Subject: Head for a new pressure-side pool cleaner

Hello,

We sell booster pumps and debris bags for private pools, and now want our own pressure-side cleaner to go with them. Please design the head: the unit that roams the pool and sends dirt into the bag. We plan on 20,000 a year, at a works cost of no more than 60 dollars.

The pump gives about 40 l/min at 1.6 bar. Its hose ends in a swivel nut with a flat washer and needs a male G3/4 thread at the tail. Our bag needs an arched opening 206 mm wide and 79 mm high, in a back face that leans 20 degrees forward, with a 26 mm latch notch at top centre. A sweep hose of 10 mm bore trails behind, and owners must be able to set its flow by hand.

The head should clean a path at least 200 mm wide and swallow leaves, twigs and acorns up to 15 mm thick and 35 mm across. It mustn't stay stuck in corners: about once a minute it should back away and turn, for 5 to 10 seconds. Nothing electrical may go into the water.

It lives in chlorinated water and full sun, on vinyl as well as plaster, so no metal may touch the pool. Owners lift it out with one hand while it's still full of water; allow 150 N for that. Dry, it should weigh no more than 3 kg. They should also be able to change worn tyres with just a screwdriver.

It ships in a carton 500 x 350 x 280 mm inside.

Regards,
Product manager, pool equipment

**Design reasoning**

**What 40 litres a minute must do**

Water is the only power. It must push the head, lift debris, feed the sweep hose and time the reversal. I give 21 l/min to a 6 mm drive jet and 11 l/min to the suction jets, which leaves 8 for the sweep hose and the timer.

- Drive thrust: 0.35 kg/s x 12.4 m/s = 4.3 N. That speed needs 0.77 bar at the nozzle, so about half the supply can be lost in the passages.
- Pressure: the timer's chamber is sealed at 44.25 mm radius, so its cover sees 0.16 x pi x 44.25² = 980 N, or 164 N on each of six screws. The plates' stress and creep under it aren't shown, and must be worked out before release.
- Lift: 150 N at the roof.
- Set down full: 75 N on each side wheel.

**Choices that fix the layout**

| Question | Taken | Passed over, and why |
|---|---|---|
| Propulsion | Water jet, free wheels | Turbine-driven wheels: 4.3 N at 90 mm radius is 0.39 N m, which asks for a large turbine, a gearbox and shafts. The cost aim rules it out |
| Wheels | Three | Four: one can hang free on a dished floor, and it costs another wheel with bearings |
| Reversal | Disc valve moved in steps | Disc turned steadily: at 67 s a turn, a 7 mm window at 17.5 mm radius takes 4.3 s to open fully |
| Wall contact | Five free rollers | Fixed bumper: it drags along the wall, against only 4.3 N |
| Suction tube | Leaning 30 degrees back | Upright: its outlet would lie 58 mm further from the bag |

The side wheels are 180 mm across, with a 263 mm track. The front wheel is 112 mm across and stands 232 mm ahead of their axle. The feed pipe runs along the centre line to the timer, with the gearbox on one side and the suction tube on the other.

**Getting leaves in**

The skirt is 229 mm wide and runs 5 mm above the floor. A funnel in the belly, its roof 20 mm above the floor, leads from near its corners to a 63.5 mm intake. Three 2.5 mm jets stand on lugs in the throat and draw water up. None is at the front, where debris enters, and the lugs have 45 degree ramps underneath to shed leaves.

**A clock that runs on water**

A 2 mm jet strikes a paddle turbine. Four gear stages of 12 to 42 teeth give 150:1, and a ten-slot Geneva drive steps the valve disc. At an estimated 1,350 rpm a step takes 60 x 150 / 1,350 = 6.7 s. The disc rests for 4.0 s of that and moves for 2.7 s. Nine steps feed the forward port, one the reverse port.

I allow 0.2 N m for valve friction. Halfway through a step the crank pin is 16.6 mm from the valve shaft, so it pushes with 200 / 16.6 = 12 N. At its own 7.4 mm radius that takes 0.09 N m. The turbine's estimated 2 N mm gives 0.3 N m there before gear losses. The Geneva's locking disc holds the valve between steps, so it needs no brake.

The reverse jet sits 44 mm off centre at the nose. With 0.37 kg/s x 13 m/s = 4.8 N of thrust, pointing straight ahead, it would turn the head with 0.21 N m. Aimed 15 degrees inward, it gives 0.49 N m about the middle of the rear axle.

**Wheels without machining**

Each wheel runs on two open 6000-size bearings with acetal rings and stainless balls. The hub seats are moulded with eight crush ribs. A turned steel stub axle would work, but the cost aim favours moulded acetal, and the load allows it: 75 N x 11.5 mm on a 10 mm journal with a 5.5 mm hole gives 863 / 88 = 10 MPa. The 0.25 mm fillet raises that about 2.4 times, to 24 MPa, or 48 if one wheel lands first, against acetal's yield of about 60. The front axle, held at both ends, is stainless. The front wheel's crosses are welded to its hub: screw heads would run only 2 mm from the slot's edges, bare to a step's edge and with no room for plugs over them.

**Pieces, materials and processes**

At 20,000 a year moulds pay, and they can form the clips, seats and barbs too.

| Pieces | Material | Process and what it asks |
|---|---|---|
| Shells, deck, handle insert, wheel hubs, crosses, suction tube, venturi ring, nozzles | ASA, for sunlight | Injection moulding; 2.4 to 2.8 mm general walls, draft |
| Timer housing, fittings, inlet pipe, jet sockets | PP-GF30, stiff under pressure | Injection moulding; slides for bores |
| Gears, turbine, valve disc, stub axles, roller hubs, clip, plugs, retainers | Acetal, for sliding and snapping | Injection moulding |
| Port liners | HDPE | Injection moulding |
| Tyres, roller rings and sweep knob | TPU, non-metallic and tough | Moulded; front tyre and rings onto their hubs, knob onto its screw |
| Front axle, valve shaft | Stainless 316 | Turned, milled |
| Springs | Stainless 304 | Coiled |
| Ballast | Brass | Turned |
| Floats | Closed-cell foam | Moulded |

Bearings, gear pins, O-rings, hoses, clamps, E-clips, washers, screws and the thumb screw are bought.

**Hoses and the sweep control**

Three 12 x 16 mm reinforced hoses link the timer to the venturi ring, drive jet and reverse jet, each held by two ear clamps. There are no cables. A knurled screw throttles the sweep outlet, and a spring keeps its setting. It lies across the cleaner: when the nose rises, the plastic barb reaches the floor before the head, at about 25 degrees. A step's edge could still reach bare steel there, so a TPU knob is moulded round the head, with a sleeve over the spring. With the screw wide open, the 7 mm sleeve leaves 3 of the spring's 10 mm bare, 2 mm below the sleeve's surface.

**Lifting from the middle of the roof**

A slot in the roof takes four fingers. Its insert goes in from below, so a lift presses its rim against the roof, and the snaps don't carry the load. The cover is screwed directly to the body only at the nose. At the tail the load passes through the deck, which takes about 150 x 271 / 359 = 113 N.

**Assembly and service**

The timer, suction tube and jets are joined on a bench, pressure-tested, and lowered into the body as one unit. The inlet pipe then enters from behind, and a side clip locks it. Rollers, fairings and the finished top follow, the top held by six screws from below. Side wheels go on last. To remove one, the owner levers out a plug and undoes one screw. The front tyre is one with its hub, so that wheel is sold as a spare on its axle, bearings fitted. With the top off and the middle roller lifted away, two screws from below free it.

**Check against the brief**

| Target | Verdict |
|---|---|
| Carton 500 x 350 x 280 | Met: 438 x 306 x 248 mm |
| 3 kg dry | Estimated at 2.7 kg without the extra ribs that the lift needs; to be weighed with them |
| 200 mm path | To be tested: the skirt is 229 mm wide, but the funnel's mouth only about 200 mm, which leaves no margin for thick pieces at the corners; if they are missed, the mouth must be widened |
| Debris 15 x 35 mm | Met in size: 20 mm under the funnel, room for a 42 mm ball between the jet lugs |
| Back off each minute for 5 to 10 s | 6.7 s in 67 s at the estimated turbine speed, which nothing regulates; to be tested, and the turbine's jet resized if it leaves 1,200 to 1,800 rpm. The turn isn't shown: the front tyre must slide sideways under 0.49 / 0.232 = 2.1 N, or be trimmed lighter |
| Feed, bag, sweep hose | Met: G3/4; 206 x 79 mm opening with 26 mm notch, in a back leaning 20 degrees forward; 10.2 mm barb with hand screw |
| Nothing electrical | Met |
| No metal on the pool | Met on flat floors and walls, where wheels, rollers and the sweep barb touch first. Steps and edges to be tested: steel within an edge's reach has plastic over or round it, by the sweep knob and by rims round the inlet pipe's screws, and the front wheel's crosses have no screws. The exception is 3 mm of the sweep spring, bare when its screw is wide open: test that gap on a sharp edge, and cut the screw's travel if steel touches |
| 150 N lift | Missed by estimate, and to be tested once mended; see below |
| Tyres by screwdriver | At the sides one screw frees the wheel, but the tyre's inner lip must stretch by 80.7 / 76.5 - 1 = 5.5% to leave the rim: to be tried, and the lip lowered if it's too stiff. Missed at the front: owners change the whole wheel, with 6 screws for the top + 2 for the axle = 8; it costs owners more than a tyre alone. The buyer must agree to that, or the tyre be made loose |
| Chlorine and sun | To be tested, acetal above all, since strong dosing attacks it |
| 60 dollars | Not costed: pieces and assembly must be priced before moulds are ordered. Jet drive, moulded seats and axles, and snaps serve it |

The lift is the main risk. I estimate that local stress in the cover and deck reaches ASA's lasting limit, 22 MPa, at 66 to 94 N. A lift is brief, but only a test can clear 150 N. There the stress would be up to 22 x 150 / 66 = 50 MPa, and a roof that breaks drops the head on someone's feet. Four 1.8 mm ribs already frame the slot; cover and deck need more, to be worked out for 22 MPa at 150 N within the 0.3 kg left. The drafted bearing seats may let bearings work loose, and the hub plug's small catch may wear; both need cycling. Floats and ballast are to be trimmed in a tank.

**Open points**

Not yet in the model that follows:

- Stronger roof: no release without it

design.py (build123d, millimetres) builds the pieces and their assembly, and ends with product, the parts list, where each made piece names the folder of its shop programs. Its other words: bodies: what moves as one, the first standing still; joins: how the copies of a body hold; joints: a tree, each at 0 in the pose drawn; holds_by: the pair that keeps a setting, or hand, or load; stops: copies that meet at the end of a range; couples: gears, screws, belts and cables; followers: pushed along until they touch; rolls: how it runs on the floor; springs: their two ends; order: each copy with the way it comes from, and how far; show: about six seconds of the product at work; along: threaded on before the wire is fixed; pushed: stays until it is moved on; yearly: how many are made in a year; spec: the ratings, loads, sizes and flows of such a product; drives: what moves each axis; tools: tool points with their payload. Part 1 of 3:

FILE: design.py
"""Head of a jet-driven, three-wheel pressure-side pool cleaner. The nose points to -y; the side wheels' axis lies at y = 0."""
import functools
import itertools
import math

from build123d import *


# ---- Mouldings in general
WALL = 2.8  # shells
THIN = 2.4  # inner parts
DRAFT = 1.0
FINE_DRAFT = 0.6  # bores, ribs and the side walls
SEAM = 0.4  # between two shells
PLAY, LEAD_IN = 0.2, 0.4
FAR = 400  # reach of a cut that goes through all
MID_WALL = WALL / 2
BLEND_R = 10  # on the shells' creases and edges
EDGE_R = 3.4
SKIRT_R = 2
BOSS_D = 7.4  # for 3.5 thread-forming screws
PILOT_D = 2.8
CLEAR_D = 3.9
HEAD_ROOM_D = 8
SCREW_FLOOR = 2.4  # under a screw's head in a post or tab
SPRUE_DRAFT = 1.5
# Ultrasonic welds are drawn as moulded: what two welded pieces share is what melts
WELD_BITE, WELD_L = 0.4, 2  # shear band: how much wider than its socket's narrow end, and how long
WELD_COLLAR = 1.5
KEY_W, KEY_T, KEY_H = 2, 1.4, 3.5
DIRECTOR_W, DIRECTOR_H = 1, 0.4  # energy director

# ---- Wheels and rollers
WHEEL_R, WHEEL_W = 90, 25
WHEEL_X = 119  # inner face of a side tyre
FRONT_R = 56
FRONT_Y = -232
FRONT_W = 23
ROLLER_R = 30
ROLLER_Z = 133
ROLLER_W = 13
NOSE_ROLLERS = [(-83, -248), (0, -288), (83, -248)]
FLANK_ROLLERS = [(-123, -163), (123, -163)]
ROLLERS = [FLANK_ROLLERS[0], *NOSE_ROLLERS, FLANK_ROLLERS[1]]

# ---- Lower body. Plan rows: height, and the +x half of the outline from the nose to the tail
PATH_W, FLOOR_Z = 229, 5
LEDGE_Z = 118
SILL_Z = 125
RIM_Z = 141
NOSE_LINE = [(0, -302), (34, -296), (66, -277), (90, -255), (111, -229), (125, -197)]
FLANK_LINE = [(131, -165), (136, -130), (143, -85), (148, 0)]
BOW = [
    (FLOOR_Z, [(0, -58), (31, -58), (66, -57), (92, -55), (108, -52), (117, -47), (123, -33), (126, 0), (126, 130)]),
    (21, [(0, -116), (31, -114), (66, -106), (91, -94), (107, -81), (117, -68), (124, -48), (128, 0), (128, 130)]),
    (42, [(0, -154), (31, -151), (66, -140), (92, -124), (108, -106), (118, -89), (127, -61), (132, 0), (132, 130)]),
    (65, [(0, -187), (31, -183), (67, -169), (95, -149), (113, -127), (124, -105), (133, -72), (138, 0), (138, 130)]),
    (90, [(0, -217), (31, -213), (68, -197), (99, -172), (120, -144), (130, -117), (138, -79), (143, 0), (143, 130)]),
    (LEDGE_Z, [(0, -247), (31, -243), (70, -225), (104, -194), (127, -158), (134, -126), (142, -83), (147, 0), (147, 130)]),
    (RIM_Z, [(0, -268), (31, -264), (72, -245), (108, -209), *FLANK_LINE, (148, 130)]),
]
BAND_LINE = [*NOSE_LINE, (130, -170), (130, -140), (122, -110)]
BAND_LEAN = 0.8
POCKETS = [((-34, -296), (34, -296)), ((66, -277), (112, -230)), ((125, -197), (136, -130))]  # mouths of the roller pockets
ARCH_R, EAR_R = 96, 110
STERN_Y = 85
STERN_KNEE_Z = 58
HEEL_Y = 30
# The funnel in the belly runs from both corners of the skirt back to the intake. Its plan at the belly's level
FUNNEL = [(-130, -72), (-130, -150), (112, -150), (112, -54), (80, 18)]
FUNNEL_Z = 20  # its roof: the thickest debris that gets in
FUNNEL_SLOPE = 40
TAIL_Y = 109
TAIL_Z = 98
KEEL_HALF, SLOT_HALF = 31, 17
SLOT_END_Y = -172
KEEL_SIDE = [(-280, RIM_Z), (-247, 36), (-108, 20), (-108, RIM_Z)]
KEEL_NOSE_R, KEEL_EDGE_R = 12, 4
CHEEK_POCKET_X = 25.5
CHEEK_POCKET_Y = (-247, -225)
CHEEK_NOTCH_Z = 45
SADDLE_Z = 53
POD_PLAN = [(-20, -262), (-66, -257), (-100, -205), (-100, -130), (-20, -130)]
POD_SIDE = [(-270, 101), (-120, 68)]
WINDOW_X = -54
WINDOW_Y = (-273, -245)
WINDOW_Z = 101

# ---- Top cover, fairings and deck
DOME = [
    (100, [(0, -308), (36, -302), (69, -282), (93, -259), (114, -232), (128, -197), (133, -165), (138, -130), (144, -85), (149, 0), (145, 80),
        (136, 130)]),
    (RIM_Z, [*NOSE_LINE, *FLANK_LINE, (143, 80), (131, 130)]),
    (160, [(0, -290), (30, -285), (59, -267), (81, -247), (100, -224), (114, -197), (124, -165), (132, -130), (141, -85), (147, 0), (139, 80),
        (123, 130)]),
    (180, [(0, -274), (25, -270), (49, -255), (68, -238), (84, -219), (98, -197), (111, -165), (123, -130), (135, -85), (144, 0), (132, 80),
        (112, 130)]),
    (205, [(0, -253), (19, -250), (36, -240), (51, -227), (64, -213), (75, -197), (91, -165), (106, -130), (121, -85), (133, 0), (118, 80),
        (93, 130)]),
    (234, [(0, -228), (11, -226), (21, -221), (30, -214), (38, -206), (45, -197), (63, -165), (81, -130), (98, -85), (112, 0), (95, 80), (66, 130)]),
]
# The sloping face round the mouth: y, height on the centre line, and its fall at FACE_HALF to either side
FACE = [(-315, 143, 31), (-280, 154, 31), (-245, 164, 30), (-210, 173, 26), (-175, 180, 18), (-140, 187, 8), (-105, 199, 2), (-70, 225, 1),
    (-35, 250, 1), (0, 272, 1)]
FACE_HALF = 140
ROOF = [(0, 248), (48, 247), (76, 244.5), (95, 239), (106, 229), (111, 215), (113, 195)]
ROOF_FOOT = [(113.5, 150), (114, 110)]
ROOF_FALL = [(-150, -7), (140, 11)]  # y, and how far the crown lies under ROOF there
SHOULDER = [(-135, 196), (-99, 209), (-48, 221), (0, 224), (39, 219), (68, 208), (90, 192), (108, 168), (126, 138)]
SHOULDER_X, SHOULDER_FALL = 108, 35  # the shoulder has those heights here, and falls outward
SEAM_LINE = [(-172, RIM_Z), (-138, 159), (-103, 178), (-66, 196), (-33, 206), (0, 210), (28, 207), (53, 198), (75, 185), (91, 171), (112, 145)]
BACK_Y, BACK_Z = 120, 123  # foot of the back wall
BACK_LEAN = 20
FAIRING_END, FAIRING_TIP_Y = (92, 104), -168
MOUTH = [(0, -278), (38, -267), (68, -241), (89, -208), (100, -178), (104, -145), (105, -112), (103, -88), (97, -70), (84, -58), (55, -51), (0, -49)]
DECK_Z, DECK_HALF = 153, 103
TROUGH = [(30, DECK_Z), (68, 156), (89, 161.5), (99, 169.5), (DECK_HALF, 183)]
DECK_EDGE = [(-205, 160), (-178, 165.5), (-145, 176), (-112, 190), (-75, 204), (-45, 214), (-10, 219), (40, 215), (80, 201), (110, 180)]
DECK_NOTCH_W, DECK_NOTCH_Z = 12, 185.5  # in each wall, over its front tab
BAG_ARCH = [(0, 232), (55, 231), (81, 226.5), (95, 217), (102, 200), (DECK_HALF, 183)]
LATCH_W, LATCH_Z = 26, 237
GRIP_Y = 5
GRIP_SIZE = (107, 40)
GRIP_R = 7
GRIP_RIM = 2.5
GRIP_Z = 232
GRIP_LEDGE = 1.4
GRIP_SEAT_Z = 239
GRIP_WALL = 2.2
GRIP_FLOOR = 3.8
GRIP_SHOULDER_Z = GRIP_SEAT_Z - GRIP_FLOOR
BARB = 0.6
BARB_H = 2.2
ROOF_RIB_X = 69
ROOF_RIB_Y = 35.5
ROOF_RIB_W = 1.8
ROOF_RIB_EDGE = [(35, 234), (66, 229), (84, 226), (98, 218), (120, 218)]
# The recess for the maker's label
BADGE_Y = -213
BADGE_SIZE = (31, 34)
BADGE_DEPTH = 0.5

# ---- Where the shells are screwed together
COLUMN_D = 13
POST_BASE_D = 14.5
POST_D = 12
POST_TOP_Z = 140
COVER_BOSS_D = 14
BOSS_HALF = 126.4  # the cover's bosses end inside the fairings
DECK_TABS = [(50, -272, 141.5), (114, -112, 183), (113, 55, 199)]  # screw seats on the +x side
TAB_W = 10
TAB_ROOT_W = 24
COLLAR_GAP = 0.6
SCREWED_ROLLERS = NOSE_ROLLERS[::2]  # the front tyre stands under the middle one, in a driver's way
NOSE_POSTS = [(-41, -284), (41, -284)]
TAIL_POSTS = [(-88, 93), (88, 93)]
END_POST_Z = 134
LEG_ANGLES = (50, 90, 130)  # a fairing's legs, about the wheel's axis
LEG_W = 14
LEG_SCREW_R = 68  # the heads lie in the hollow of the wheel
SHORT, LONG = 9.5, 13  # lengths of the 3.5 screws
SHORT_PILOT = 8  # depth of a blind hole for a short screw

# ---- Side wheel; its z runs outward from the tyre's inner face
RIM_R = 80.5
TYRE_BASE_R = 82.8
TYRE_LIP_R = 73.5
TYRE_BACK_LIP_R = 76.5
TYRE_LIP = 2.5
TYRE_BORE_R = 79.1  # the tyre is stretched 2 % onto its rim
RIBS = 80
RIB_ROOT = 2.8
RIB_TIP = 2
RIB_END_R = 3
WEB_Z = WHEEL_W - TYRE_LIP
CROSS_R = 72
CROSS_TIP = 33
CROSS_NOTCH_R = 38
CROSS_Z = 26.5
CROSS_SKIN = 2
CROSS_SCREW_R, CROSS_SEAT_Z = 55, 16
PLUG_D = 29
PLUG_SKIRT_D = 22.4
PLUG_BEAD = 0.35
PLUG_CATCH_ANGLE = 40  # to the axis, so that it comes out again
PLUG_FINGER_T = 0.85
PLUG_SLOT_W = 11.6
PLUG_TIP_Z = 19.3
PLUG_NOTCH = (1, 4)
PLUG_UNDERCUT = (3, 1)  # reach and height, for a screwdriver's tip
CATCH_Z = 20.8
CROSS_RING_D, CROSS_RING_W = 57, 1
BEARING_BORE = 10  # ball bearing 6000
BEARING_D = 26
BEARING_W = 8
BEARING_RING_D = 15.1
BEARING_GAP = 2
BEARING_Z = 1
SEAT_D = 26.4  # at its shoulder
SEAT_RIB_D = 25.9  # over the crush ribs
CRUSH_RIBS = 8
CRUSH_RIB_W = 1.6
HUB_RIBS = 8
HUB_RIB_Z = 11
HUB_RIB_W = 1.6
AXLE_D = 9.95
AXLE_SPIGOT_D = 10
AXLE_SHOULDER_D = 14
AXLE_SCREW_R = 23
AXLE_BOSS_Z = 4.4  # top of the side wall's bosses
AXLE_CUP_D = 11.6
AXLE_PILOT_D = 3.3
AXLE_FOOT_W = 16
AXLE_FOOT_R = 15
AXLE_HOLLOW_D = 6
AXLE_END_Z = BEARING_Z + 2 * BEARING_W + BEARING_GAP + 2 * PLAY

# ---- Front wheel and rollers
FRONT_RIM_R = 48.5
FRONT_RIM_CROWN = 1.6
FRONT_HUB_W = 18
FRONT_SHOULDER_R = 49
NOTCHES = 36
NOTCH_W = 3.2
NOTCH_DEPTH = 1.6
NOTCH_FROM = 1.8
FRONT_CROSS_R = 45
FRONT_CROSS_TIP = 17
FRONT_CROSS_NOTCH_R = 23
FRONT_CROSS_HOLE_D = 21
FRONT_PEG_R, FRONT_PEG_D, FRONT_PEG_L = 33, 4, 5  # the crosses' pegs, welded into the hub
FRONT_AXLE_D = 9.98
FRONT_AXLE_L = 50
FRONT_FLAT_FROM = 16
FRONT_AXLE_SCREW_X = 21.3
CENTRE_HOLE = 1.6
CLIP_GROOVE_D = 8  # DIN 6799 size 8
CLIP_T = 1
GROOVE_PLAY = 0.05
SHAFT_CHAMFER = 0.5
CLIP_Z = FRONT_HUB_W / 2 + 0.1
ROLLER_RIBS = 24
ROLLER_RIB_W = 1.8
ROLLER_CORE_R = 22
ROLLER_HUB_R = 17.5
ROLLER_KEY_R = 19.5
ROLLER_TIP_W = 7

# ---- Suction tube and venturi ring
INTAKE_D = 63.5
INTAKE = (57, -8)
LEAN = 30
RING_Z = 30
RING_TOP_Z = 46
RING_R = 44.5
TUBE_TOP_Z = 147
TUBE_BORE = 64.5  # at its foot; the wall thins toward the outlet
TUBE_D = 72.4
TUBE_DRAFT = 0.5
OUTLET_D = 66.8
JET_R = 28
JET_ANGLES = (90, 210, 330)  # none at the front, where the debris comes in
JET_D = 2.5
JET_FEED_D = 4.5
JET_L = 13
JET_LUG_W = 11
JET_RAMP_R = 32.5  # foot of the 45 degree ramps under the lugs, which shed leaves
RING_EAR_R, RING_EAR_ANGLES = 50, (40, 160, 280)
RING_ARM_X = -15
RING_ARM_W = 17
RING_ARM_ROOT = 34
RING_BARB_Z = RING_Z + 8.5
TONGUE_H = 1.2
OUTLET = (INTAKE[0], INTAKE[1] + (TUBE_TOP_Z - RING_TOP_Z) * math.tan(math.radians(LEAN)))

# ---- Timer valve. Its z runs forward from the face of the valve body, along the valve shaft; its y is up
VALVE_AT = (-38, -45, 78)
PIPE = (38, 0)
PIPE_D = 25.4
PIPE_BORE = 14
SOCKET_D = 19
SOCKET_Z = -46
SOCKET_LAND_Z = -57
PIPE_END_Z = -70
FORK_Z = -62  # front of the slots for the inlet clip
FORK_T = 2.4
FORK_GROOVE_D = 16.4
FORK_LEG = 3.8
FORK_GRIP = 7.5
FORK_TIP_X = 10
FORK_BUMP_X, FORK_BUMP_R, FORK_CATCH = 4, 1.6, 0.7
CHAMBER = (4.5, 0)
CHAMBER_R = 42.5
FLANGE_R = 50
FLANGE_T = 5
CHAMBER_Z = 17
PLATE = 3
COVER_T = 3.5
VALVE_EAR_R = 54.5
VALVE_EAR_D = 9
VALVE_EAR_ANGLES = range(15, 360, 60)
SPIGOT_T, SPIGOT_H = 1.7, 5
COVER_SEAL_R, COVER_SEAL_DEPTH = 44.25, 3.3  # O-ring 84 x 2.5, squeezed radially, so that it stays tight when the plates bulge
VALVE_SPRUE, VALVE_SPRUE_D = (0, -18), 4.5
FEET_X = (-34, 28)
FOOT_Y = -52
FOOT_DEPTH = 8.4
FOOT_L = 13
FOOT_PLATE_L = 28
HOOP_R = 45
VALVE_RIB_Z = -11
VALVE_RIB_ANGLES = (170, 208, 328)
MODULE = 0.8
PINION = 12
WHEEL = 42
SHIFT = 0.35
BACKLASH = 0.2
GEAR_CENTRES = MODULE * (PINION + WHEEL) / 2
GEAR_RECESS_D, GEAR_WEB = 26, 2
GEAR_W = 3.5
PINION_W = 5.5
STAGE = 5
GEAR_PIN_D = 3
GEAR_PIN_L = 45
GEAR_HUB_D = 7
SLOTS = 10
GENEVA_CENTRES = 24
GENEVA_R = 22.1
GENEVA_Z = -7.3
GENEVA_W = 3.2
LOCK_R = 4.6
CRANK_PIN_D = 3.8
CRANK_FOOT_D, CRANK_FOOT_H = 6.5, 0.8
GENEVA_RECESS_D = 24
GENEVA_HUB_D, GENEVA_HUB_L = 11, 8
SLOT_PLAY = 0.25
CRANK_R = GENEVA_CENTRES * math.sin(math.pi / SLOTS)
A_ANGLE, B_ANGLE = 55, 160  # from the shaft to pin A, and from pin A to pin B
DRIVER_Z, GEAR_PIN_Z = -12.5, -1.5
DRIVER_BOSS_Z = -6.3  # the driver's thrust face, which the Geneva wheel's horns sweep over
TURBINE_R = 17
VANES = 12
VANE_W = 1.4
VANE_ROOT_R = 9
VANE_H = 5.7
TURBINE_DISC = 1.8
BLEED_D = 2
BLEED_Y = 5.5
BLEED_Z = -37.3
BOX_ROOM_R = 24
GEAR_ROOM_R = 18.6
BOX_SPLIT_Z = -20
LID_Z = -45.2
LID_PAD_Z = -49
PIN_PLAY = 0.8
SHAFT_D, SHAFT_FLATS = 6, 4.4  # across, and across its two flats
DISC_SEAT_D, DISC_SEAT_FLATS = 9, 6
SHAFT_TIP_D = 4
COLLAR_D = 12
COLLAR_T = 1.5
SHAFT_END_Z = -18
SHAFT_GROOVE_D = 4
SHAFT_CLIP_T = 0.7
SEAL_LEAD_ANGLE, SEAL_EDGE_R = 20, 0.2  # lead-ins for O-rings, ISO 3601-2
SHAFT_SEAL_D, SHAFT_SEAL_W, SHAFT_SEAL_LEAD = 9.3, 2.6, 1.2  # O-ring 6 x 2: the straight bore, and the lead-in ahead of it
SHAFT_SEAL_DEPTH = SHAFT_SEAL_LEAD + SHAFT_SEAL_W
SHAFT_STEP_D = 9  # under the collar: it pushes the seal through the lead-in, and keeps it in the straight bore
DISC_R = 37
DISC_Z = 9.5
DISC_T = 3
DISC_HUB_D = 14
DISC_HUB_Z = 7.5
LINER_SEAL_D, LINER_SEAL_W, LINER_SEAL_LEAD = 15.4, 2.2, 1  # O-ring 13 x 1.5
PORT_D = 10
FORWARD_R = 29
FORWARD_ANGLE = 90
REVERSE_R = 17.5
REVERSE_ANGLE = -18
REVERSE_WINDOW_W = 7  # the spokes lie between steps
DISC_SPOKE_W = 2.5
DISC_SPOKES = (2.5, 5.5)
DISC_LEAD = 4  # degrees that the disc lags by the play of the flats and the Geneva slots
SLOT_OVERRUN = 4  # degrees at each end of the outer slot, for wear
LINER_D = 13
LINER_FLANGE_D = 17.4
LINER_FLANGE_T = 1.5
LINER_L = 6.3
PORT_BOSS_D = 20
PORT_MOUTH_D = 18
PORT_BORE = LINER_D + PLAY / 2
PORT_WAIST_Z = 19.5
PORT_END_Z = 26
FITTING_Z = 35
FITTING_D = 15
FITTING_HALF = 7
FITTING_SPIGOT = 6
SPRING_D = 11.4
SPRING_WIRE = 0.8
SPRING_COILS = 2.5
SPRING_FREE = 9

# ---- Water lines and jets
HOSE_D = 16
HOSE_BORE = 12
BARB_D = 12.2
BARB_BEAD_D = 13.2
BARB_BORE = 9
BARB_L = 18
CLAMP_W = 7
CLAMP_T = 0.6
CLAMP_BORE = 15.5
CLAMP_AT = 7
INLET_D, INLET_BORE = 18.6, 11
INLET_COLLAR_D = 19.9
FEED_D, FEED_PITCH = 26.44, 1.814  # G3/4, ISO 228, for the swivel nut and flat washer of the feed hose
FEED_BORE = 19
FEED_THREAD_Y = 108
FEED_END_Y = 120
INLET_FLANGE_Y = 94
INLET_FLANGE_W = 10
INLET_SCREW_X = 18
INLET_RIM = 3.5  # round the screws' heads, and higher than they are
INLET_GROOVE_D, INLET_GROOVE_W = 15.8, 2.7  # O-ring 15.5 x 2
SWEEP_Y = 96
SWEEP_SOCKET_D, SWEEP_SOCKET_Z = 15, 64
SWEEP_Z = 52
SWEEP_THROAT_D = 4.4
SWEEP_BARB_D, SWEEP_BORE = 10.2, 6  # barb for sweep hose of 10 bore
SWEEP_STEM_D, SWEEP_FOOT = 10.8, 5.8
SWEEP_SPIGOT_L = 5
SWEEP_NECK = 6
SWEEP_SPIGOT_D = 9
SWEEP_SHOULDER_D, SWEEP_SHOULDER_L = 10.4, 10
SWEEP_BOSS_D, SWEEP_BOSS_L = 8, 15
REGULATOR_D = 4  # thumb screw DIN 653
REGULATOR_PITCH = 0.7
REGULATOR_L = 16
KNOB_D = 16
KNOB_H = 3.5
KNOB_SKIN = 1.2  # of the plastic moulded round it
KNOB_SLEEVE_D, KNOB_SLEEVE = 12, 7  # bore and length, over the spring
REGULATOR_RISE = 3.5  # over the barb's axis; it lies across the cleaner, where the floor can't reach its head
REGULATOR_OUT = 20  # of its head's face, wide open
REGULATOR_SPRING_D = 10
REGULATOR_SPRING_WIRE = 0.7
REGULATOR_SPRING_COILS = 3
REGULATOR_SPRING_FREE = 15
BALL_D = 16
BALL_BORE = 8.5
BALL_PLAY = 0.3
SNOUT_D = 12
SNOUT_L = 16
NOZZLE_D = 6
AIM = 10  # degrees that a jet can be set to either side
JET_BODY_D = 20.4
JET_BODY_L = 8.6
JET_THROAT_D = 12
JET_STEP_Y = -7.6
NECK_D = 13
NECK_L = 17.5
JET_SEAL_Y, JET_FLOOR_Y = -4.9, -5.65  # O-ring 12.5 x 2
JET_EAR, JET_EAR_W = (11, -12.8), 9
RETAINER_T = 4
RETAINER_BORE = 14.4
RETAINER_SCREW_X = 14
DRIVE_JET = (0, 100, 112)
DRIVE_JET_RISE = 8
DRIVE_NOTCH = (19, 103.5)
REVERSE_JET, REVERSE_JET_TURN = (-44, -232.5, 109), 15
FLOAT_SIZE = (84, 72, 22)
FLOATS = [(-54, 44), (44, -132)]
FLOAT_Z = 126
FLOAT_SCREW_X = 20
BALLAST_D = 31
BALLAST_H = 12
BALLAST_AT = (56, -126, 47)
BALLAST_FLOOR = 4
BALLAST_BORE_D = 8
BALLAST_HOLE_D = 4
BALLAST_CHAMFER = 1
DRAINS, DRAIN_SIZE = [(x, 42) for x in (-90, -72, -54, -36, -18)], (26, 4)  # behind the heel, out of the intake's draught


# ---- Geometry that the pieces share
def tan(degrees):
    return math.tan(math.radians(degrees))


def polar(r, degrees, centre=(0, 0)):
    return centre[0] + r * math.cos(math.radians(degrees)), centre[1] + r * math.sin(math.radians(degrees))


def both_sides(half):
    """A line from its +x half, which starts on the centre plane."""
    return [(-x, y) for x, y in half[:0:-1]] + list(half)


def moved_in(points, by):
    """The points of a line, each moved square to it, to the left of its run."""
    out = []
    for k, (x, y) in enumerate(points):
        (x0, y0), (x1, y1) = points[max(k - 1, 0)], points[min(k + 1, len(points) - 1)]
        run = math.hypot(x1 - x0, y1 - y0)
        out.append((x - by * (y1 - y0) / run, y + by * (x1 - x0) / run))
    return out


def spacing(points):
    return [0, *itertools.accumulate(math.dist(a, b) for a, b in zip(points, points[1:]))]


def plan_loft(rows, inset=0.0, lift=0.0, pattern=-1):
    """A smooth solid through plan rows, each closed across its tail. All rows are spaced like the row named by pattern."""
    wires = []
    for z, half in rows:
        points = [Vector(x, y, z + lift) for x, y in moved_in(both_sides(half), inset)]
        wires.append(Wire([Edge.make_spline(points, parameters=spacing(both_sides(rows[pattern][1]))), Edge.make_line(points[-1], points[0])]))
    return Solid.make_loft(wires)


def outline(*runs):
    """A face from runs of points: a list is a smooth curve, a single point a corner."""
    runs = [run if isinstance(run, list) else [run] for run in runs]
    with BuildSketch() as sketch:
        with BuildLine():
            for run, following in zip(runs, runs[1:] + runs[:1]):
                if len(run) > 1:
                    Spline(*run)
                if math.dist(run[-1], following[0]) > 1e-6:
                    Line(run[-1], following[0])
        make_face()
    return sketch.sketch.face()


def prism(face, plane, start, end):
    """The face, drawn on the plane, from start to end along the plane's normal."""
    return Solid.extrude(plane.offset(start) * face, plane.z_dir * (end - start))


def across(face, start=-FAR, end=FAR):
    """A side view (y, z), run along x."""
    return prism(face, Plane.YZ, start, end)


def along(face, start=-FAR, end=FAR):
    """A front view (x, z), run along y."""
    return prism(face, Plane.XZ, -end, -start)


def slab(x=(-FAR, FAR), y=(-FAR, FAR), z=(-FAR, FAR)):
    return Solid.make_box(x[1] - x[0], y[1] - y[0], z[1] - z[0], Plane((x[0], y[0], z[0])))


def pin(at, d, start, end, draft=FINE_DRAFT, plane=Plane.XY):
    """A round boss or core pin along the plane's normal: d across at start, and narrower toward end by its draft."""
    base = Plane(plane.from_local_coords((*at, start)), x_dir=plane.x_dir, z_dir=plane.z_dir * math.copysign(1, end - start))
    length = abs(end - start)
    return Solid.make_cone(d / 2, d / 2 - length * tan(draft), length, base) if draft else Solid.make_cylinder(d / 2, length, base)


def turned(*points):
    """A profile (r, z) turned about z."""
    with BuildPart() as part:
        with BuildSketch(Plane.XZ):
            add(outline(*points))
        revolve(axis=Axis.Z)
    return part.part.solid()


def inside(face, by):
    return Face(face.outer_wire().offset_2d(-by, kind=Kind.INTERSECTION)) if by else face


def wall_x(z):
    """Outer face of a side wall of the lower body."""
    return PATH_W / 2 + (z - FLOOR_Z) * tan(FINE_DRAFT)


def back_y(z, inset=0.0):
    """The leaning back wall of the top cover."""
    return BACK_Y - (z - BACK_Z) * tan(BACK_LEAN) - inset / math.cos(math.radians(BACK_LEAN))


def beyond_wall(inset=0.0):
    """All that lies outside the +x side wall."""
    return along(outline((wall_x(-20) - inset, -20), (FAR, -20), (FAR, FAR), (wall_x(FAR) - inset, FAR)))


def ahead_of_back(inset=0.0):
    return across(outline((-FAR, 0), (back_y(0, inset), 0), (back_y(FAR, inset), FAR), (-FAR, FAR)))


# ---- The skin. With an inset, each function gives the room behind a wall of that thickness.
@functools.cache
def wheel_well(inset=0.0):
    r = ARCH_R + inset
    with BuildPart() as well:
        with BuildSketch(Plane.YZ):
            with BuildLine():
                arch = CenterArc((0, WHEEL_R), r, 90, 90 - DRAFT)
                Polyline(arch @ 1, (-r - (WHEEL_R + 20) * tan(DRAFT), -20), (FAR / 2, -20), (FAR / 2, WHEEL_R + r), arch @ 0)
            make_face()
        extrude(amount=FAR / 2)
        add(beyond_wall(inset), mode=Mode.INTERSECT)
    return well.part


def funnel(inset=0.0):
    """The hollow in the belly that leads debris to the intake; with an inset, the inside of its wall."""
    plan, grow = outline(*FUNNEL), inset / math.sin(math.radians(FUNNEL_SLOPE))
    with BuildPart() as hollow:
        add(Solid.make_loft([(Pos(0, 0, z) * inside(plan, (z - FLOOR_Z) / tan(FUNNEL_SLOPE) - grow)).outer_wire()
            for z in (FLOOR_Z - 1, FUNNEL_Z + inset)], ruled=True))
        fillet(hollow.faces().sort_by(Axis.Z)[-1].edges(), BLEND_R + inset)
    return hollow.part


@functools.cache
def hull_skin(inset=0.0):
    step, top = 0.85 * inset, RIM_Z + 0.85 * inset
    band = [(LEDGE_Z + inset, moved_in(both_sides(BAND_LINE), BAND_LEAN)[len(BAND_LINE) - 1:]), (top, BAND_LINE)]
    stern = [(HEEL_Y - 30, FLOOR_Z - 30 * (STERN_KNEE_Z - FLOOR_Z) / (STERN_Y - HEEL_Y)), (STERN_Y, STERN_KNEE_Z), (STERN_Y + 0.5, TAIL_Z),
        (TAIL_Y - 0.7, TAIL_Z + 0.4), (TAIL_Y + 1, 200), (-FAR, 200), (-FAR, -20)]
    with BuildSketch() as keel_side:
        Polygon(*KEEL_SIDE[:3], (KEEL_SIDE[3][0], 160), (KEEL_SIDE[0][0], 160), align=None)
        fillet(keel_side.vertices().sort_by_distance((*KEEL_SIDE[1], 0))[0], KEEL_NOSE_R)
    keel_front = outline((-KEEL_HALF + 3.5, 0), (KEEL_HALF - 3.5, 0), (KEEL_HALF + 1, 160), (-KEEL_HALF - 1, 160))
    with BuildPart() as keel:
        add(across(inside(keel_side.sketch.face(), inset)))
        add(along(inside(keel_front, inset)), mode=Mode.INTERSECT)
        add(slab(z=(0, SILL_Z)), mode=Mode.INTERSECT)
        fillet([e for e in keel.edges() if e.bounding_box().size.X < 10 and e.center().Z < SILL_Z - 1 and e.center().Y < KEEL_SIDE[2][0] - 10],
            KEEL_EDGE_R - inset)
    with BuildPart() as pod:
        with BuildSketch(Plane.XY.offset(SILL_Z)):
            add(inside(outline(*POD_PLAN), inset))
        extrude(amount=-60, taper=2 * DRAFT)
        add(across(inside(outline(*POD_SIDE, (POD_SIDE[1][0], 160), (POD_SIDE[0][0], 160)), inset)), mode=Mode.INTERSECT)
        fillet(pod.edges().filter_by(lambda e: e.center().Z < SILL_Z - 1), EDGE_R - inset)
    with BuildPart() as bumper:
        add(plan_loft(band, inset))
        if not inset:
            fillet(bumper.faces().sort_by(Axis.Z)[0].edges().sort_by(Axis.Y)[0], EDGE_R / 2)
    with BuildPart() as cheek_pockets:
        front = CHEEK_POCKET_Y[0] - 4 * inset
        with BuildSketch(Plane.XY.offset(SADDLE_Z - WALL + inset)):
            with Locations((0, (front + CHEEK_POCKET_Y[1] + inset) / 2)):
                Rectangle(2 * (CHEEK_POCKET_X + 2 * inset), CHEEK_POCKET_Y[1] + inset - front)
        extrude(amount=-25, taper=-FINE_DRAFT)
        if not inset:
            with BuildSketch(Plane.XY.offset(CHEEK_NOTCH_Z)):
                with Locations((0, front)):
                    Rectangle(2 * CHEEK_POCKET_X - 1, 12)
            extrude(amount=-20, taper=-FINE_DRAFT)
    with BuildSketch() as side_view:
        add(inside(outline(*stern), inset))
        fillet(side_view.vertices().filter_by(lambda v: v.X > STERN_Y - 5 and v.Y < TAIL_Z + 5), EDGE_R - inset / 2)
    with BuildPart() as hull:
        add(plan_loft(BOW, step, step))
        add(across(side_view.sketch.face()), mode=Mode.INTERSECT)
        add([wheel_well(inset), wheel_well(inset).mirror(Plane.YZ)], mode=Mode.SUBTRACT)
        add(bumper.part)
        add([keel.part, pod.part])
        add(cheek_pockets.part, mode=Mode.SUBTRACT)
        fillet([hull.edges().sort_by_distance((side * KEEL_HALF, SLOT_END_Y, 55))[0] for side in (-1, 1)], KEEL_EDGE_R)
        add(funnel(inset), mode=Mode.SUBTRACT)
        if not inset:
            walls = [hull.faces().sort_by_distance((side * wall_x(WHEEL_R), 0, WHEEL_R))[0] for side in (-1, 1)]
            fillet([e for wall in walls for e in wall.edges() if e.center().Z < RIM_Z - 1 and (e.center().Y > 0 or e.center().Z < STERN_KNEE_Z)], SKIRT_R)
    return hull.part


@functools.cache
def dome(inset=0.0):
    return plan_loft(DOME, inset, -0.4 * inset, pattern=1)


@functools.cache
def under_face(inset=0.0):
    """All that lies under the sloping face of the top cover."""
    wires = []
    for (y, z), (_, _, fall) in zip(moved_in([row[:2] for row in FACE], -inset), FACE):
        left, right = Vector(-FACE_HALF, y, z - fall), Vector(FACE_HALF, y, z - fall)
        out = Vector(20, 0, -fall * 40 / FACE_HALF)
        crown = Edge.make_spline([left - Vector(out.X, 0, -out.Z), left, Vector(0, y, z), right, right + out])
        feet = [Vector(side * (FACE_HALF + 20), y, 60) for side in (1, -1)]
        wires.append(Wire([crown, *Wire.make_polygon([crown @ 1, *feet, crown @ 0], close=False).edges()]))
    return Solid.make_loft(wires)


@functools.cache
def cover_skin(inset=0.0, blended=True):
    arches = []
    for y, fall in ROOF_FALL:
        points = moved_in(both_sides([*((x - fall * (z - 195) / 200, z - fall * (z - 150) / 98) for x, z in ROOF), *ROOF_FOOT]), -inset)
        arch = Edge.make_spline([Vector(x, y, z) for x, z in points], parameters=spacing(both_sides(ROOF + ROOF_FOOT)))
        arches.append(Wire([arch, Edge.make_line(arch @ 1, arch @ 0)]))
    shoulder = [(y, z - inset / 4) for y, z in moved_in(SHOULDER, -inset)]
    ridge = Plane.YZ * Pos(0, SHOULDER_X * tan(SHOULDER_FALL)) * outline(shoulder, (shoulder[-1][0], -60), (-FAR, -60), (-FAR, shoulder[0][1]))
    with BuildPart() as cover:
        add([Solid.extrude(ridge, Vector(side, 0, -tan(SHOULDER_FALL)) * 170) for side in (-1, 1)])
        add(dome(inset), mode=Mode.INTERSECT)
        add(Solid.make_loft(arches))
        add(slab(y=(-FAR, FACE[-1][0] - 5), z=(70, FAR)) - under_face(inset), mode=Mode.SUBTRACT)
        add(ahead_of_back(inset), mode=Mode.INTERSECT)
        if blended:
            back, foot = cover.faces().sort_by(Axis.Y)[-1], cover.faces().sort_by(Axis.Z)[0]
            fillet(cover.edges() - back.edges() - foot.edges(), BLEND_R - inset)
            fillet(cover.faces().sort_by(Axis.Y)[-1].edges().sort_by(Axis.Z)[1:], EDGE_R - inset)
    return cover.part


@functools.cache
def under_seam(gap=0.0):
    """All that lies under the lower edge of the top cover."""
    seam = moved_in(SEAM_LINE, -gap)
    with BuildPart() as under:
        add(across(outline((-FAR, seam[0][1]), seam, (140, 100), (140, 0), (-FAR, 0))))
        add(ahead_of_back(WALL + gap), mode=Mode.INTERSECT)
    return under.part


def mouth(by=0.0):
    """The cover's front opening in plan, drawn in by so much."""
    half = moved_in([(-MOUTH[1][0], MOUTH[1][1]), *MOUTH, (-MOUTH[-2][0], MOUTH[-2][1])], by)[1:-1]
    edge = Edge.make_spline([Vector(*p) for p in half], tangents=[Vector(1, 0), Vector(-1, 0)])
    return Face(Wire([edge, edge.mirror(Plane.YZ)]))


def trough(depth=0.0, top=230):
    """The tunnel's floor and walls in front view, so far under the deck's upper face."""
    curve = [(x + depth * n[0], z - depth * n[1]) for (x, z), n in zip(TROUGH, [(0, 1), (0.15, 0.99), (0.42, 0.91), (0.82, 0.57), (1, 0)])]
    with BuildSketch() as section:
        with BuildLine():
            Spline(*curve, tangents=[(1, 0), (tan(DRAFT), 1)])
            Polyline(curve[-1], (curve[-1][0] + (top - curve[-1][1]) * tan(DRAFT), top), (0, top), (0, curve[0][1]), curve[0])
        make_face()
        mirror(about=Plane.YZ)
    return section.sketch.face()


def bag_mouth():
    """The opening in the back wall, in front view."""
    with BuildSketch() as arch:
        with BuildLine():
            Spline(*BAG_ARCH, tangents=[(1, 0), (0, -1)])
            Spline(*TROUGH, tangents=[(1, 0), (tan(DRAFT), 1)])
            Polyline(TROUGH[0], (0, DECK_Z), BAG_ARCH[0])
        make_face()
        mirror(about=Plane.YZ)
        with Locations((0, LATCH_Z - 5)):
            Rectangle(LATCH_W, 10)
    return arch.sketch.face()


def tapered(face, start, end, draft=FINE_DRAFT, plane=Plane.XY):
    """The face as it lies at start, run to end, and narrowed on the way by its draft."""
    return Solid.extrude_taper(plane.offset(start) * face, plane.z_dir * (end - start), draft)


def rounded(size, r, at=(0, 0), grow=0.0):
    with BuildSketch() as sketch:
        with Locations(at):
            RectangleRounded(size[0] + 2 * grow, size[1] + 2 * grow, r + grow)
    return sketch.sketch.face()


def mirrored(points):
    return [(side * p[0], *p[1:]) for p in points for side in (-1, 1)]


# ---- Places
PIN_A = polar(GENEVA_CENTRES, A_ANGLE)
PIN_B = polar(GEAR_CENTRES, B_ANGLE, PIN_A)
FORWARD_PORT, REVERSE_PORT = polar(FORWARD_R, FORWARD_ANGLE), polar(REVERSE_R, REVERSE_ANGLE)
VALVE_EARS = [polar(VALVE_EAR_R, a, CHAMBER) for a in VALVE_EAR_ANGLES]
BOX_ROOMS = [((0, 0), BOX_ROOM_R), (PIN_A, GEAR_ROOM_R), (PIN_B, GEAR_ROOM_R)]
LID_EARS = [((0, 0), BOX_ROOM_R + 9, 195), ((0, 0), BOX_ROOM_R + 9, 290), (PIN_B, GEAR_ROOM_R + 9, 75)]  # from a centre: distance, angle
VALVE = Plane.XZ.shift_origin((0, 0, 0)).location * Pos(VALVE_AT[0], VALVE_AT[2], -VALVE_AT[1])
PIPE_Z, PAD_Z = VALVE_AT[2], VALVE_AT[2] + FOOT_Y
VALVE_PADS = [(VALVE_AT[0] + x, VALVE_AT[1] + FOOT_DEPTH / 2) for x in FEET_X]
RING_EARS = [polar(RING_EAR_R, a, INTAKE) for a in RING_EAR_ANGLES]
RING_ARM_Y = VALVE_AT[1] - FITTING_Z - INTAKE[1]
LEG_SCREWS = [polar(LEG_SCREW_R, a, (0, WHEEL_R)) for a in LEG_ANGLES]
AXLE_SCREWS = [(y, WHEEL_R) for y in (-AXLE_SCREW_R, AXLE_SCREW_R)]
JET_SEATS = [Pos(DRIVE_JET), Pos(REVERSE_JET) * Rot(0, 0, 180 + REVERSE_JET_TURN)]  # their y is the way the jet points
FLOAT_SCREWS = [(x + dx, y) for x, y in FLOATS for dx in (-FLOAT_SCREW_X, FLOAT_SCREW_X)]
JET_BOSSES = [(seat * Pos(*at, -SCREW_FLOOR / 2)).position for seat in JET_SEATS for at in mirrored([JET_EAR])]
# Hollow posts whose screws are driven from below: place, top, foot
COVER_COLUMNS = [*((at, POST_TOP_Z, LEDGE_Z) for at in SCREWED_ROLLERS), *((at, END_POST_Z, LEDGE_Z) for at in NOSE_POSTS),
    *((at, END_POST_Z, TAIL_Z) for at in TAIL_POSTS)]
COLUMNS = [*COVER_COLUMNS, *((at, PAD_Z, FLOOR_Z) for at in VALVE_PADS), *((at, RING_Z, FLOOR_Z) for at in RING_EARS)]
REAR = Plane(origin=(0, 0, 0), x_dir=(-1, 0, 0), z_dir=(0, 1, 0))
SIDES = [Plane.YZ, Plane(origin=(0, 0, 0), x_dir=(0, -1, 0), z_dir=(-1, 0, 0))]


def roller_pockets():
    """Notches in the bumper band, and the one for the drive jet."""
    mouths = POCKETS + [((-b[0], b[1]), (-a[0], a[1])) for a, b in POCKETS[1:]]
    places = [(Pos((a[0] + b[0]) / 2, (a[1] + b[1]) / 2) * Rot(0, 0, math.degrees(math.atan2(b[1] - a[1], b[0] - a[0]))), math.dist(a, b), SILL_Z)
        for a, b in mouths]
    notches = []
    for place, width, sill in [*places, (Pos(0, TAIL_Y + 1) * Rot(0, 0, 180), *DRIVE_NOTCH)]:
        with BuildSketch() as notch:
            Polygon((-width / 2 + 0.6, sill), (width / 2 - 0.6, sill), (width / 2, RIM_Z + 5), (-width / 2, RIM_Z + 5), align=None)
            fillet(notch.vertices().group_by(Axis.Y)[0], 2.5)
        notches.append(place * along(notch.sketch.face(), -14, 6))
    return notches


def nozzle_window():
    with BuildSketch() as plan:
        with Locations(((WINDOW_X + SLOT_HALF) / 2, sum(WINDOW_Y) / 2)):
            Rectangle(SLOT_HALF - WINDOW_X, WINDOW_Y[1] - WINDOW_Y[0])
    return tapered(plan.sketch.face(), WINDOW_Z, SILL_Z - 1, -FINE_DRAFT)


def wheel_slot():
    with BuildSketch() as plan:
        with Locations((0, WINDOW_Y[0] + 2)):
            Rectangle(2 * SLOT_HALF, SLOT_END_Y - WINDOW_Y[0] - 2, align=(Align.CENTER, Align.MIN))
    return tapered(plan.sketch.face(), WINDOW_Z, 15)


def ear_outline():
    """The part of a side wall that rises behind the wheel, in side view."""
    with BuildSketch() as ear:
        with Locations((0, WHEEL_R)):
            Circle(EAR_R)
        Polygon((-81, RIM_Z - 1), (FAR, RIM_Z - 1), (FAR, FAR), (-76, FAR), align=None, mode=Mode.INTERSECT)
    return ear.sketch.face()

def side_holes(plane):
    """Holes in one side wall, for the stub axle and the fairing."""
    holes = [*((at, CLEAR_D) for at in LEG_SCREWS), ((0, WHEEL_R), AXLE_SPIGOT_D + PLAY)]
    return [*(pin(at, d, wall_x(at[1]) + 0.5, wall_x(at[1]) - WALL - 0.5, 0, plane) for at, d in holes),
        *(pin(at, PILOT_D, WHEEL_X + AXLE_BOSS_Z, wall_x(WHEEL_R) - WALL - 0.5, plane=plane) for at in AXLE_SCREWS)]


def leg_outline(angle):
    """A leg of a fairing in side view, from the wheel arch in to its screw."""
    with BuildSketch() as leg:
        with Locations(polar((LEG_SCREW_R + EAR_R) / 2, angle, (0, WHEEL_R))):
            SlotCenterToCenter(EAR_R - LEG_SCREW_R, LEG_W, rotation=angle)
        with Locations((0, WHEEL_R)):
            Circle(ARCH_R + THIN, mode=Mode.INTERSECT)
    return leg.sketch.face()


def leg_notches():
    """Notches in the upper edge of both side walls, through which the fairings' legs reach in."""
    with BuildSketch() as notches:
        for angle in LEG_ANGLES:
            bridge = (across(leg_outline(angle), 110, 120) - arch_bore()).bounding_box()
            left, right, foot = bridge.min.Y - 2 * PLAY, bridge.max.Y + 2 * PLAY, bridge.min.Z - 2
            Polygon((left, foot), (right, foot), (right + 1, foot + 40), (left - 1, foot + 40), align=None)
        with Locations((0, WHEEL_R)):
            Circle(ARCH_R - PLAY, mode=Mode.SUBTRACT)
    return [across(face) for face in notches.faces()]


def stern_holes():
    return [pin((0, PIPE_Z), INLET_COLLAR_D + 1, INLET_FLANGE_Y + 1, STERN_Y - 4, plane=REAR),
        *(pin((x, PIPE_Z), PILOT_D, INLET_FLANGE_Y + 1, STERN_Y - 4, plane=REAR) for x in (-INLET_SCREW_X, INLET_SCREW_X))]


# ---- Shells
def make_lower_body():
    rest_z = ROLLER_Z - ROLLER_W / 2 - PLAY
    with BuildPart() as posts:
        add([pin(at, POST_BASE_D, rest_z, 100, -FINE_DRAFT) for at in ROLLERS])
        add([pin(at, POST_D, rest_z, POST_TOP_Z) for at in ROLLERS])
        chamfer(posts.faces().group_by(Axis.Z)[-1].edges(), LEAD_IN)
    with BuildPart() as room:
        add(hull_skin(WALL))
        with BuildPart(mode=Mode.SUBTRACT):
            # Posts of the rollers; those of the cover, the deck, the timer and the venturi ring
            add(posts.part)
            add([pin(at, POST_D - 3.6, POST_TOP_Z, 100) for at in ROLLERS if at not in SCREWED_ROLLERS], mode=Mode.SUBTRACT)
            add([pin(at, COLUMN_D, top, foot - 1, -FINE_DRAFT) for at, top, foot in COLUMNS if at not in SCREWED_ROLLERS])
            # Intake throat, and the boss of the ballast
            add(pin(INTAKE, INTAKE_D + 2 * THIN, RING_Z, 0, -DRAFT))
            add(pin(BALLAST_AT[:2], BOSS_D, BALLAST_AT[2], 15, -FINE_DRAFT))
            add(pin(BALLAST_AT[:2], BALLAST_D - 3, BALLAST_AT[2], 15, -FINE_DRAFT) - pin(BALLAST_AT[:2], BALLAST_D - 6, BALLAST_AT[2], 15))
            # Bosses of the two jets
            add([pin((at.X, at.Y), BOSS_D, at.Z, at.Z - 22, -FINE_DRAFT) for at in JET_BOSSES])
            add([pin((at.X, at.Y), PILOT_D, at.Z, at.Z - SHORT_PILOT) for at in JET_BOSSES], mode=Mode.SUBTRACT)
    with BuildPart() as body:
        add(hull_skin())
        add(room.part, mode=Mode.SUBTRACT)
        ear = across(ear_outline(), 100, 130) & (beyond_wall(WALL) - beyond_wall())
        add([ear, ear.mirror(Plane.YZ)])
        add(leg_notches(), mode=Mode.SUBTRACT)
        # Bosses that clock the stub axles and take their screws, and those of the inlet pipe
        add([pin(at, BOSS_D, WHEEL_X + AXLE_BOSS_Z, wall_x(WHEEL_R) - 1, -DRAFT, plane) for plane in SIDES for at in AXLE_SCREWS])
        add([pin((x, PIPE_Z), BOSS_D, INLET_FLANGE_Y, STERN_Y - 1, -DRAFT, REAR) for x in (-INLET_SCREW_X, INLET_SCREW_X)])
        add([*(pocket - posts.part for pocket in roller_pockets()), nozzle_window()], mode=Mode.SUBTRACT)
        add(wheel_slot(), mode=Mode.SUBTRACT)
        # Intake, flared at the floor, and drains
        add(Pos(INTAKE) * turned((0, 0), (INTAKE_D / 2 + 2, 0), (INTAKE_D / 2 + 1.2, FLOOR_Z), (INTAKE_D / 2 + 0.2, FLOOR_Z + 1.5),
            (INTAKE_D / 2, RING_Z), (INTAKE_D / 2, RING_Z + 1), (0, RING_Z + 1)), mode=Mode.SUBTRACT)
        with BuildSketch():
            with Locations(*DRAINS):
                SlotOverall(*DRAIN_SIZE, rotation=90)
        extrude(amount=STERN_KNEE_Z, mode=Mode.SUBTRACT)
        # Screw holes
        add([pin(at, HEAD_ROOM_D, top - SCREW_FLOOR, foot - 1, -FINE_DRAFT) for at, top, foot in COLUMNS], mode=Mode.SUBTRACT)
        add([pin(at, CLEAR_D, top + 1, top - 4, 0) for at, top, foot in COLUMNS], mode=Mode.SUBTRACT)
        add([pin((x, FRONT_Y), 3.4, SADDLE_Z + 1, SADDLE_Z - 4, 0) for x in (-FRONT_AXLE_SCREW_X, FRONT_AXLE_SCREW_X)], mode=Mode.SUBTRACT)
        add(pin(BALLAST_AT[:2], PILOT_D, BALLAST_AT[2], BALLAST_AT[2] - 11), mode=Mode.SUBTRACT)
        add([*side_holes(SIDES[0]), *side_holes(SIDES[1]), *stern_holes()], mode=Mode.SUBTRACT)
    return body.part


def grip_well(inset=0.0):
    """The bevelled recess in the roof that takes the handle insert; with an inset, the outside of its wall."""
    return tapered(rounded(GRIP_SIZE, GRIP_R, (0, GRIP_Y), GRIP_LEDGE + inset / 2), GRIP_SEAT_Z - inset, GRIP_SEAT_Z + 12, -30)


def roof_ribs():
    """Two ribs across the roof and two along it, which frame the handle's slot."""
    low_z, half, lean = ROOF_RIB_EDGE[-1][1] - 1, ROOF_RIB_W / 2, 30 * tan(FINE_DRAFT)
    edge = [*((-x, z) for x, z in ROOF_RIB_EDGE[::-1]), *ROOF_RIB_EDGE]
    section = outline((-half, low_z), (half, low_z), (half + lean, low_z + 30), (-half - lean, low_z + 30))
    with BuildPart() as ribs:
        for side in (-1, 1):
            add(across(Pos(GRIP_Y + side * ROOF_RIB_Y, 0) * section))
            add(along(Pos(side * ROOF_RIB_X, 0) * section, GRIP_Y - ROOF_RIB_Y, GRIP_Y + ROOF_RIB_Y))
        add(along(outline(*edge, (edge[-1][0], FAR), (edge[0][0], FAR))), mode=Mode.INTERSECT)
    return ribs.part


def make_top_cover():
    bosses = [*mirrored(DECK_TABS), *((*at, top) for at, top, foot in COVER_COLUMNS if at not in TAIL_POSTS)]
    with BuildPart() as room:
        add(cover_skin(WALL))
        add(grip_well(GRIP_FLOOR), mode=Mode.SUBTRACT)
    with BuildPart() as cover:
        add(cover_skin())
        add(room.part, mode=Mode.SUBTRACT)
        add(under_seam(), mode=Mode.SUBTRACT)
        add(slab(z=(0, BACK_Z)), mode=Mode.SUBTRACT)
        add(prism(mouth(), Plane.XY, 100, 300), mode=Mode.SUBTRACT)
        add(along(bag_mouth(), 60, 140) - ahead_of_back(WALL + 1), mode=Mode.SUBTRACT)
        add(grip_well(), mode=Mode.SUBTRACT)
        add(prism(rounded(GRIP_SIZE, GRIP_R, (0, GRIP_Y), PLAY / 2), Plane.XY, GRIP_Z, GRIP_SEAT_Z + 1), mode=Mode.SUBTRACT)
        # Bosses over the posts of the lower body and for the deck's tabs, and the handle's ribs
        with BuildPart():
            add([pin(at, COVER_BOSS_D, POST_TOP_Z, 175, -FINE_DRAFT) - pin(at, COVER_BOSS_D - 3.2, POST_TOP_Z, 175) for at in ROLLERS])
            add([pin((x, y), BOSS_D, z, z + 30, -FINE_DRAFT) for x, y, z in bosses])
            add(roof_ribs())
            add(cover_skin(MID_WALL, False), mode=Mode.INTERSECT)
            add(prism(mouth(-0.5), Plane.XY, 100, 300), mode=Mode.SUBTRACT)
            add(along(outline((-BOSS_HALF, 130), (BOSS_HALF, 130), (BOSS_HALF + 1.5, 250), (-BOSS_HALF - 1.5, 250))), mode=Mode.INTERSECT)
        add([pin((x, y), PILOT_D, z, z + SHORT_PILOT) for x, y, z in bosses if (x, y) not in NOSE_POSTS], mode=Mode.SUBTRACT)
        add([pin(at, PILOT_D, END_POST_Z, DECK_Z) & room.part for at in NOSE_POSTS], mode=Mode.SUBTRACT)
    return cover.part


def outlet(grow=0.0):
    """The suction tube's bore where a level face cuts it."""
    with BuildSketch() as oval:
        with Locations(OUTLET):
            Ellipse(OUTLET_D / 2 + grow, OUTLET_D / 2 / math.cos(math.radians(LEAN)) + grow)
    return oval.sketch.face()


def outlet_bore():
    return Solid.make_loft([(Pos(0, 0, z) * outlet(grow)).outer_wire() for z, grow in ((TUBE_TOP_Z - 1, 0), (DECK_Z + 19, 0.8))])


def deck_tabs():
    """For each tab of the deck: its outline, and the height of its top. Those at the sides carry the head when it is lifted."""
    tabs = []
    for x, y, z in mirrored(DECK_TABS):
        at_nose = y < DECK_EDGE[0][0]
        root = (x - math.copysign(10, x), y + 16) if at_nose else (math.copysign(DECK_HALF + 1.5, x), y)
        length, half = math.dist((x, y), root), (TAB_W if at_nose else TAB_ROOT_W) / 2
        with BuildSketch() as tab:
            with Locations((x, y)):
                Circle(TAB_W / 2)
                with Locations(Rot(0, 0, math.degrees(math.atan2(root[1] - y, root[0] - x)))):
                    Polygon((0, TAB_W / 2), (0, -TAB_W / 2), (length, -half), (length, half), align=None)
            if at_nose:
                add(mouth(SEAM + 2), mode=Mode.SUBTRACT)
        tabs.append((tab.sketch.face(), z))
    return tabs


def make_deck():
    nose_y = DECK_EDGE[0][0] + 10
    with BuildPart() as deck:
        add(along(trough(WALL) - trough(0, 240), -300, 130))
        add(across(outline((-FAR, DECK_EDGE[0][1]), DECK_EDGE, (DECK_EDGE[-1][0], 100), (-FAR, 100))), mode=Mode.INTERSECT)
        add(slab(y=(-FAR, nose_y)) - prism(mouth(SEAM), Plane.XY, 100, 300), mode=Mode.SUBTRACT)
        add(ahead_of_back(WALL + SEAM), mode=Mode.INTERSECT)
        with BuildPart():
            # Collar of the suction tube, posts to the lower body and for the floats, legs of the nose tabs
            add(Solid.make_loft([(Pos(0, 0, z) * outlet(grow)).outer_wire()
                for z, grow in ((TUBE_TOP_Z + COLLAR_GAP, THIN), (DECK_Z + 17, THIN + 0.7))]))
            add([pin(at, BOSS_D, END_POST_Z, DECK_Z + 15, -FINE_DRAFT) for at in TAIL_POSTS])
            add([pin(at, BOSS_D - 0.6, FLOAT_Z, DECK_Z + 10, -FINE_DRAFT) for at in FLOAT_SCREWS])
            add([pin(at, BOSS_D + 2, FLOAT_Z + FLOAT_SIZE[2], DECK_Z + 10, -DRAFT) for at in FLOAT_SCREWS])
            edge = prism(mouth(SEAM) - mouth(SEAM + 2), Plane.XY, 130, DECK_Z + 10)
            add([prism(face, Plane.XY, z - 1, DECK_Z + 10) & edge for face, z in deck_tabs()[:2]])
            add(along(trough(MID_WALL)), mode=Mode.SUBTRACT)
        add([prism(face, Plane.XY, z - SCREW_FLOOR, z) for face, z in deck_tabs()])
        add([tapered(rounded((4 * WALL, DECK_NOTCH_W), 1, (side * DECK_HALF, DECK_TABS[1][1])), DECK_NOTCH_Z, DECK_NOTCH_Z + 10, -2 * DRAFT)
            for side in (-1, 1)], mode=Mode.SUBTRACT)
        add(outlet_bore(), mode=Mode.SUBTRACT)
        add(prism(outlet(1.8), Plane.XY, DECK_Z - 2, DECK_Z + 20) & along(trough(0.8)), mode=Mode.SUBTRACT)
        add(prism(rounded(BADGE_SIZE, 1.5, (0, BADGE_Y)), Plane.XY, DECK_Z - BADGE_DEPTH, DECK_Z + 1), mode=Mode.SUBTRACT)
        add([pin((x, y), CLEAR_D, z, z - SCREW_FLOOR, 0) for x, y, z in mirrored(DECK_TABS)], mode=Mode.SUBTRACT)
        pilots = [(at, END_POST_Z) for at in TAIL_POSTS] + [(at, FLOAT_Z) for at in FLOAT_SCREWS]
        add([pin(at, PILOT_D, z, DECK_Z + 10) - along(trough(WALL)) for at, z in pilots], mode=Mode.SUBTRACT)
    return deck.part


def arch_bore(grow=0.0):
    return pin((0, WHEEL_R), 2 * (ARCH_R + grow), 110, 160, -FINE_DRAFT, Plane.YZ)


def fairing_blank():
    """The left fairing's side view, run out from the side wall with draft."""
    side = outline((FAIRING_TIP_Y, RIM_Z), (0, RIM_Z), FAIRING_END, (BACK_Y + 2, BACK_Z + 1), (130, 300), (FAIRING_TIP_Y, 300))
    return tapered(side, 110, 200, plane=Plane.YZ) & beyond_wall()


def arch_flange():
    """The outside of a fairing's return flange."""
    return pin((0, WHEEL_R), 2 * (ARCH_R + THIN) - 1, 100, 160, -FINE_DRAFT * 2, Plane.YZ)


@functools.cache
def make_left_fairing():
    with BuildPart() as room:
        add(dome(WALL))
        # Return flange of the wheel arch
        add(arch_flange(), mode=Mode.SUBTRACT)
    with BuildPart() as fairing:
        add(fairing_blank())
        add(under_seam(SEAM), mode=Mode.INTERSECT)
        add(arch_bore(), mode=Mode.SUBTRACT)
        add(dome(), mode=Mode.INTERSECT)
        add(room.part, mode=Mode.SUBTRACT)
        # Three legs hook over the side wall from above; they are screwed from outside, behind the wheel
        with BuildPart():
            add([across(leg_outline(angle), 100, 120) for angle in LEG_ANGLES])
            add(arch_flange(), mode=Mode.INTERSECT)
            add(beyond_wall(WALL + THIN), mode=Mode.INTERSECT)
            add([pin(at, BOSS_D, wall_x(at[1]) - WALL - 1, wall_x(at[1]) - WALL - SHORT_PILOT, DRAFT, Plane.YZ) for at in LEG_SCREWS])
            add(arch_bore() & beyond_wall(WALL), mode=Mode.SUBTRACT)
        add([pin(at, PILOT_D, wall_x(at[1]) - WALL - SHORT_PILOT, wall_x(at[1]), plane=Plane.YZ) for at in LEG_SCREWS], mode=Mode.SUBTRACT)
    return fairing.part


def make_right_fairing():
    with BuildPart() as fairing:
        add(make_left_fairing())
        mirror(about=Plane.YZ, mode=Mode.REPLACE)
    return fairing.part


def make_handle_insert():
    """It goes in from below, so that the lifting hand presses its rim against the roof. The barbs only keep it from dropping out."""
    catch_z = GRIP_SEAT_Z + PLAY / 2
    top_z = catch_z + BARB_H
    with BuildPart() as insert:
        add(tapered(rounded(GRIP_SIZE, GRIP_R, grow=GRIP_RIM), GRIP_SHOULDER_Z, GRIP_Z, DRAFT))
        add(tapered(rounded(GRIP_SIZE, GRIP_R), GRIP_SHOULDER_Z, top_z))
        # Snap barbs on the long walls
        for side in (-1, 1):
            y = side * GRIP_SIZE[1] / 2
            add(across(outline((y - side, catch_z), (y + side * BARB, catch_z), (y + side * BARB, catch_z + 0.5), (y - side * 0.2, top_z - 0.1),
                (y - side, top_z - 0.1)), -GRIP_SIZE[0] / 4, GRIP_SIZE[0] / 4))
        add(tapered(rounded(GRIP_SIZE, GRIP_R, grow=-GRIP_WALL), GRIP_Z, top_z), mode=Mode.SUBTRACT)
        fillet(insert.faces().sort_by(Axis.Z)[0].inner_wires()[0].edges(), 1.5)
    return insert.part


# ---- Wheels
def around(feature, count, start=0.0):
    """A circular pattern of a solid about z."""
    return [feature.rotate(Axis.Z, start + 360 * k / count, transform=True) for k in range(count)]


def make_side_tyre():
    with BuildPart() as rib:
        with BuildSketch():
            Polygon((TYRE_BASE_R - 0.5, -RIB_ROOT / 2), (WHEEL_R, -RIB_TIP / 2), (WHEEL_R, RIB_TIP / 2),
                (TYRE_BASE_R - 0.5, RIB_ROOT / 2), align=None)
        extrude(amount=WHEEL_W)
        fillet(rib.edges().filter_by(Axis.Y).group_by(Axis.X)[-1], RIB_END_R)
    with BuildPart() as tyre:
        with BuildSketch(Plane.XZ):
            Polygon((TYRE_BACK_LIP_R, 0), (TYRE_BASE_R, 0), (TYRE_BASE_R, WHEEL_W), (TYRE_LIP_R, WHEEL_W), (TYRE_LIP_R, WEB_Z), (TYRE_BORE_R, WEB_Z),
                (TYRE_BORE_R, TYRE_LIP), (TYRE_BACK_LIP_R, TYRE_LIP), align=None)
        revolve(axis=Axis.Z)
        add(around(rib.part, RIBS))
    return tyre.part
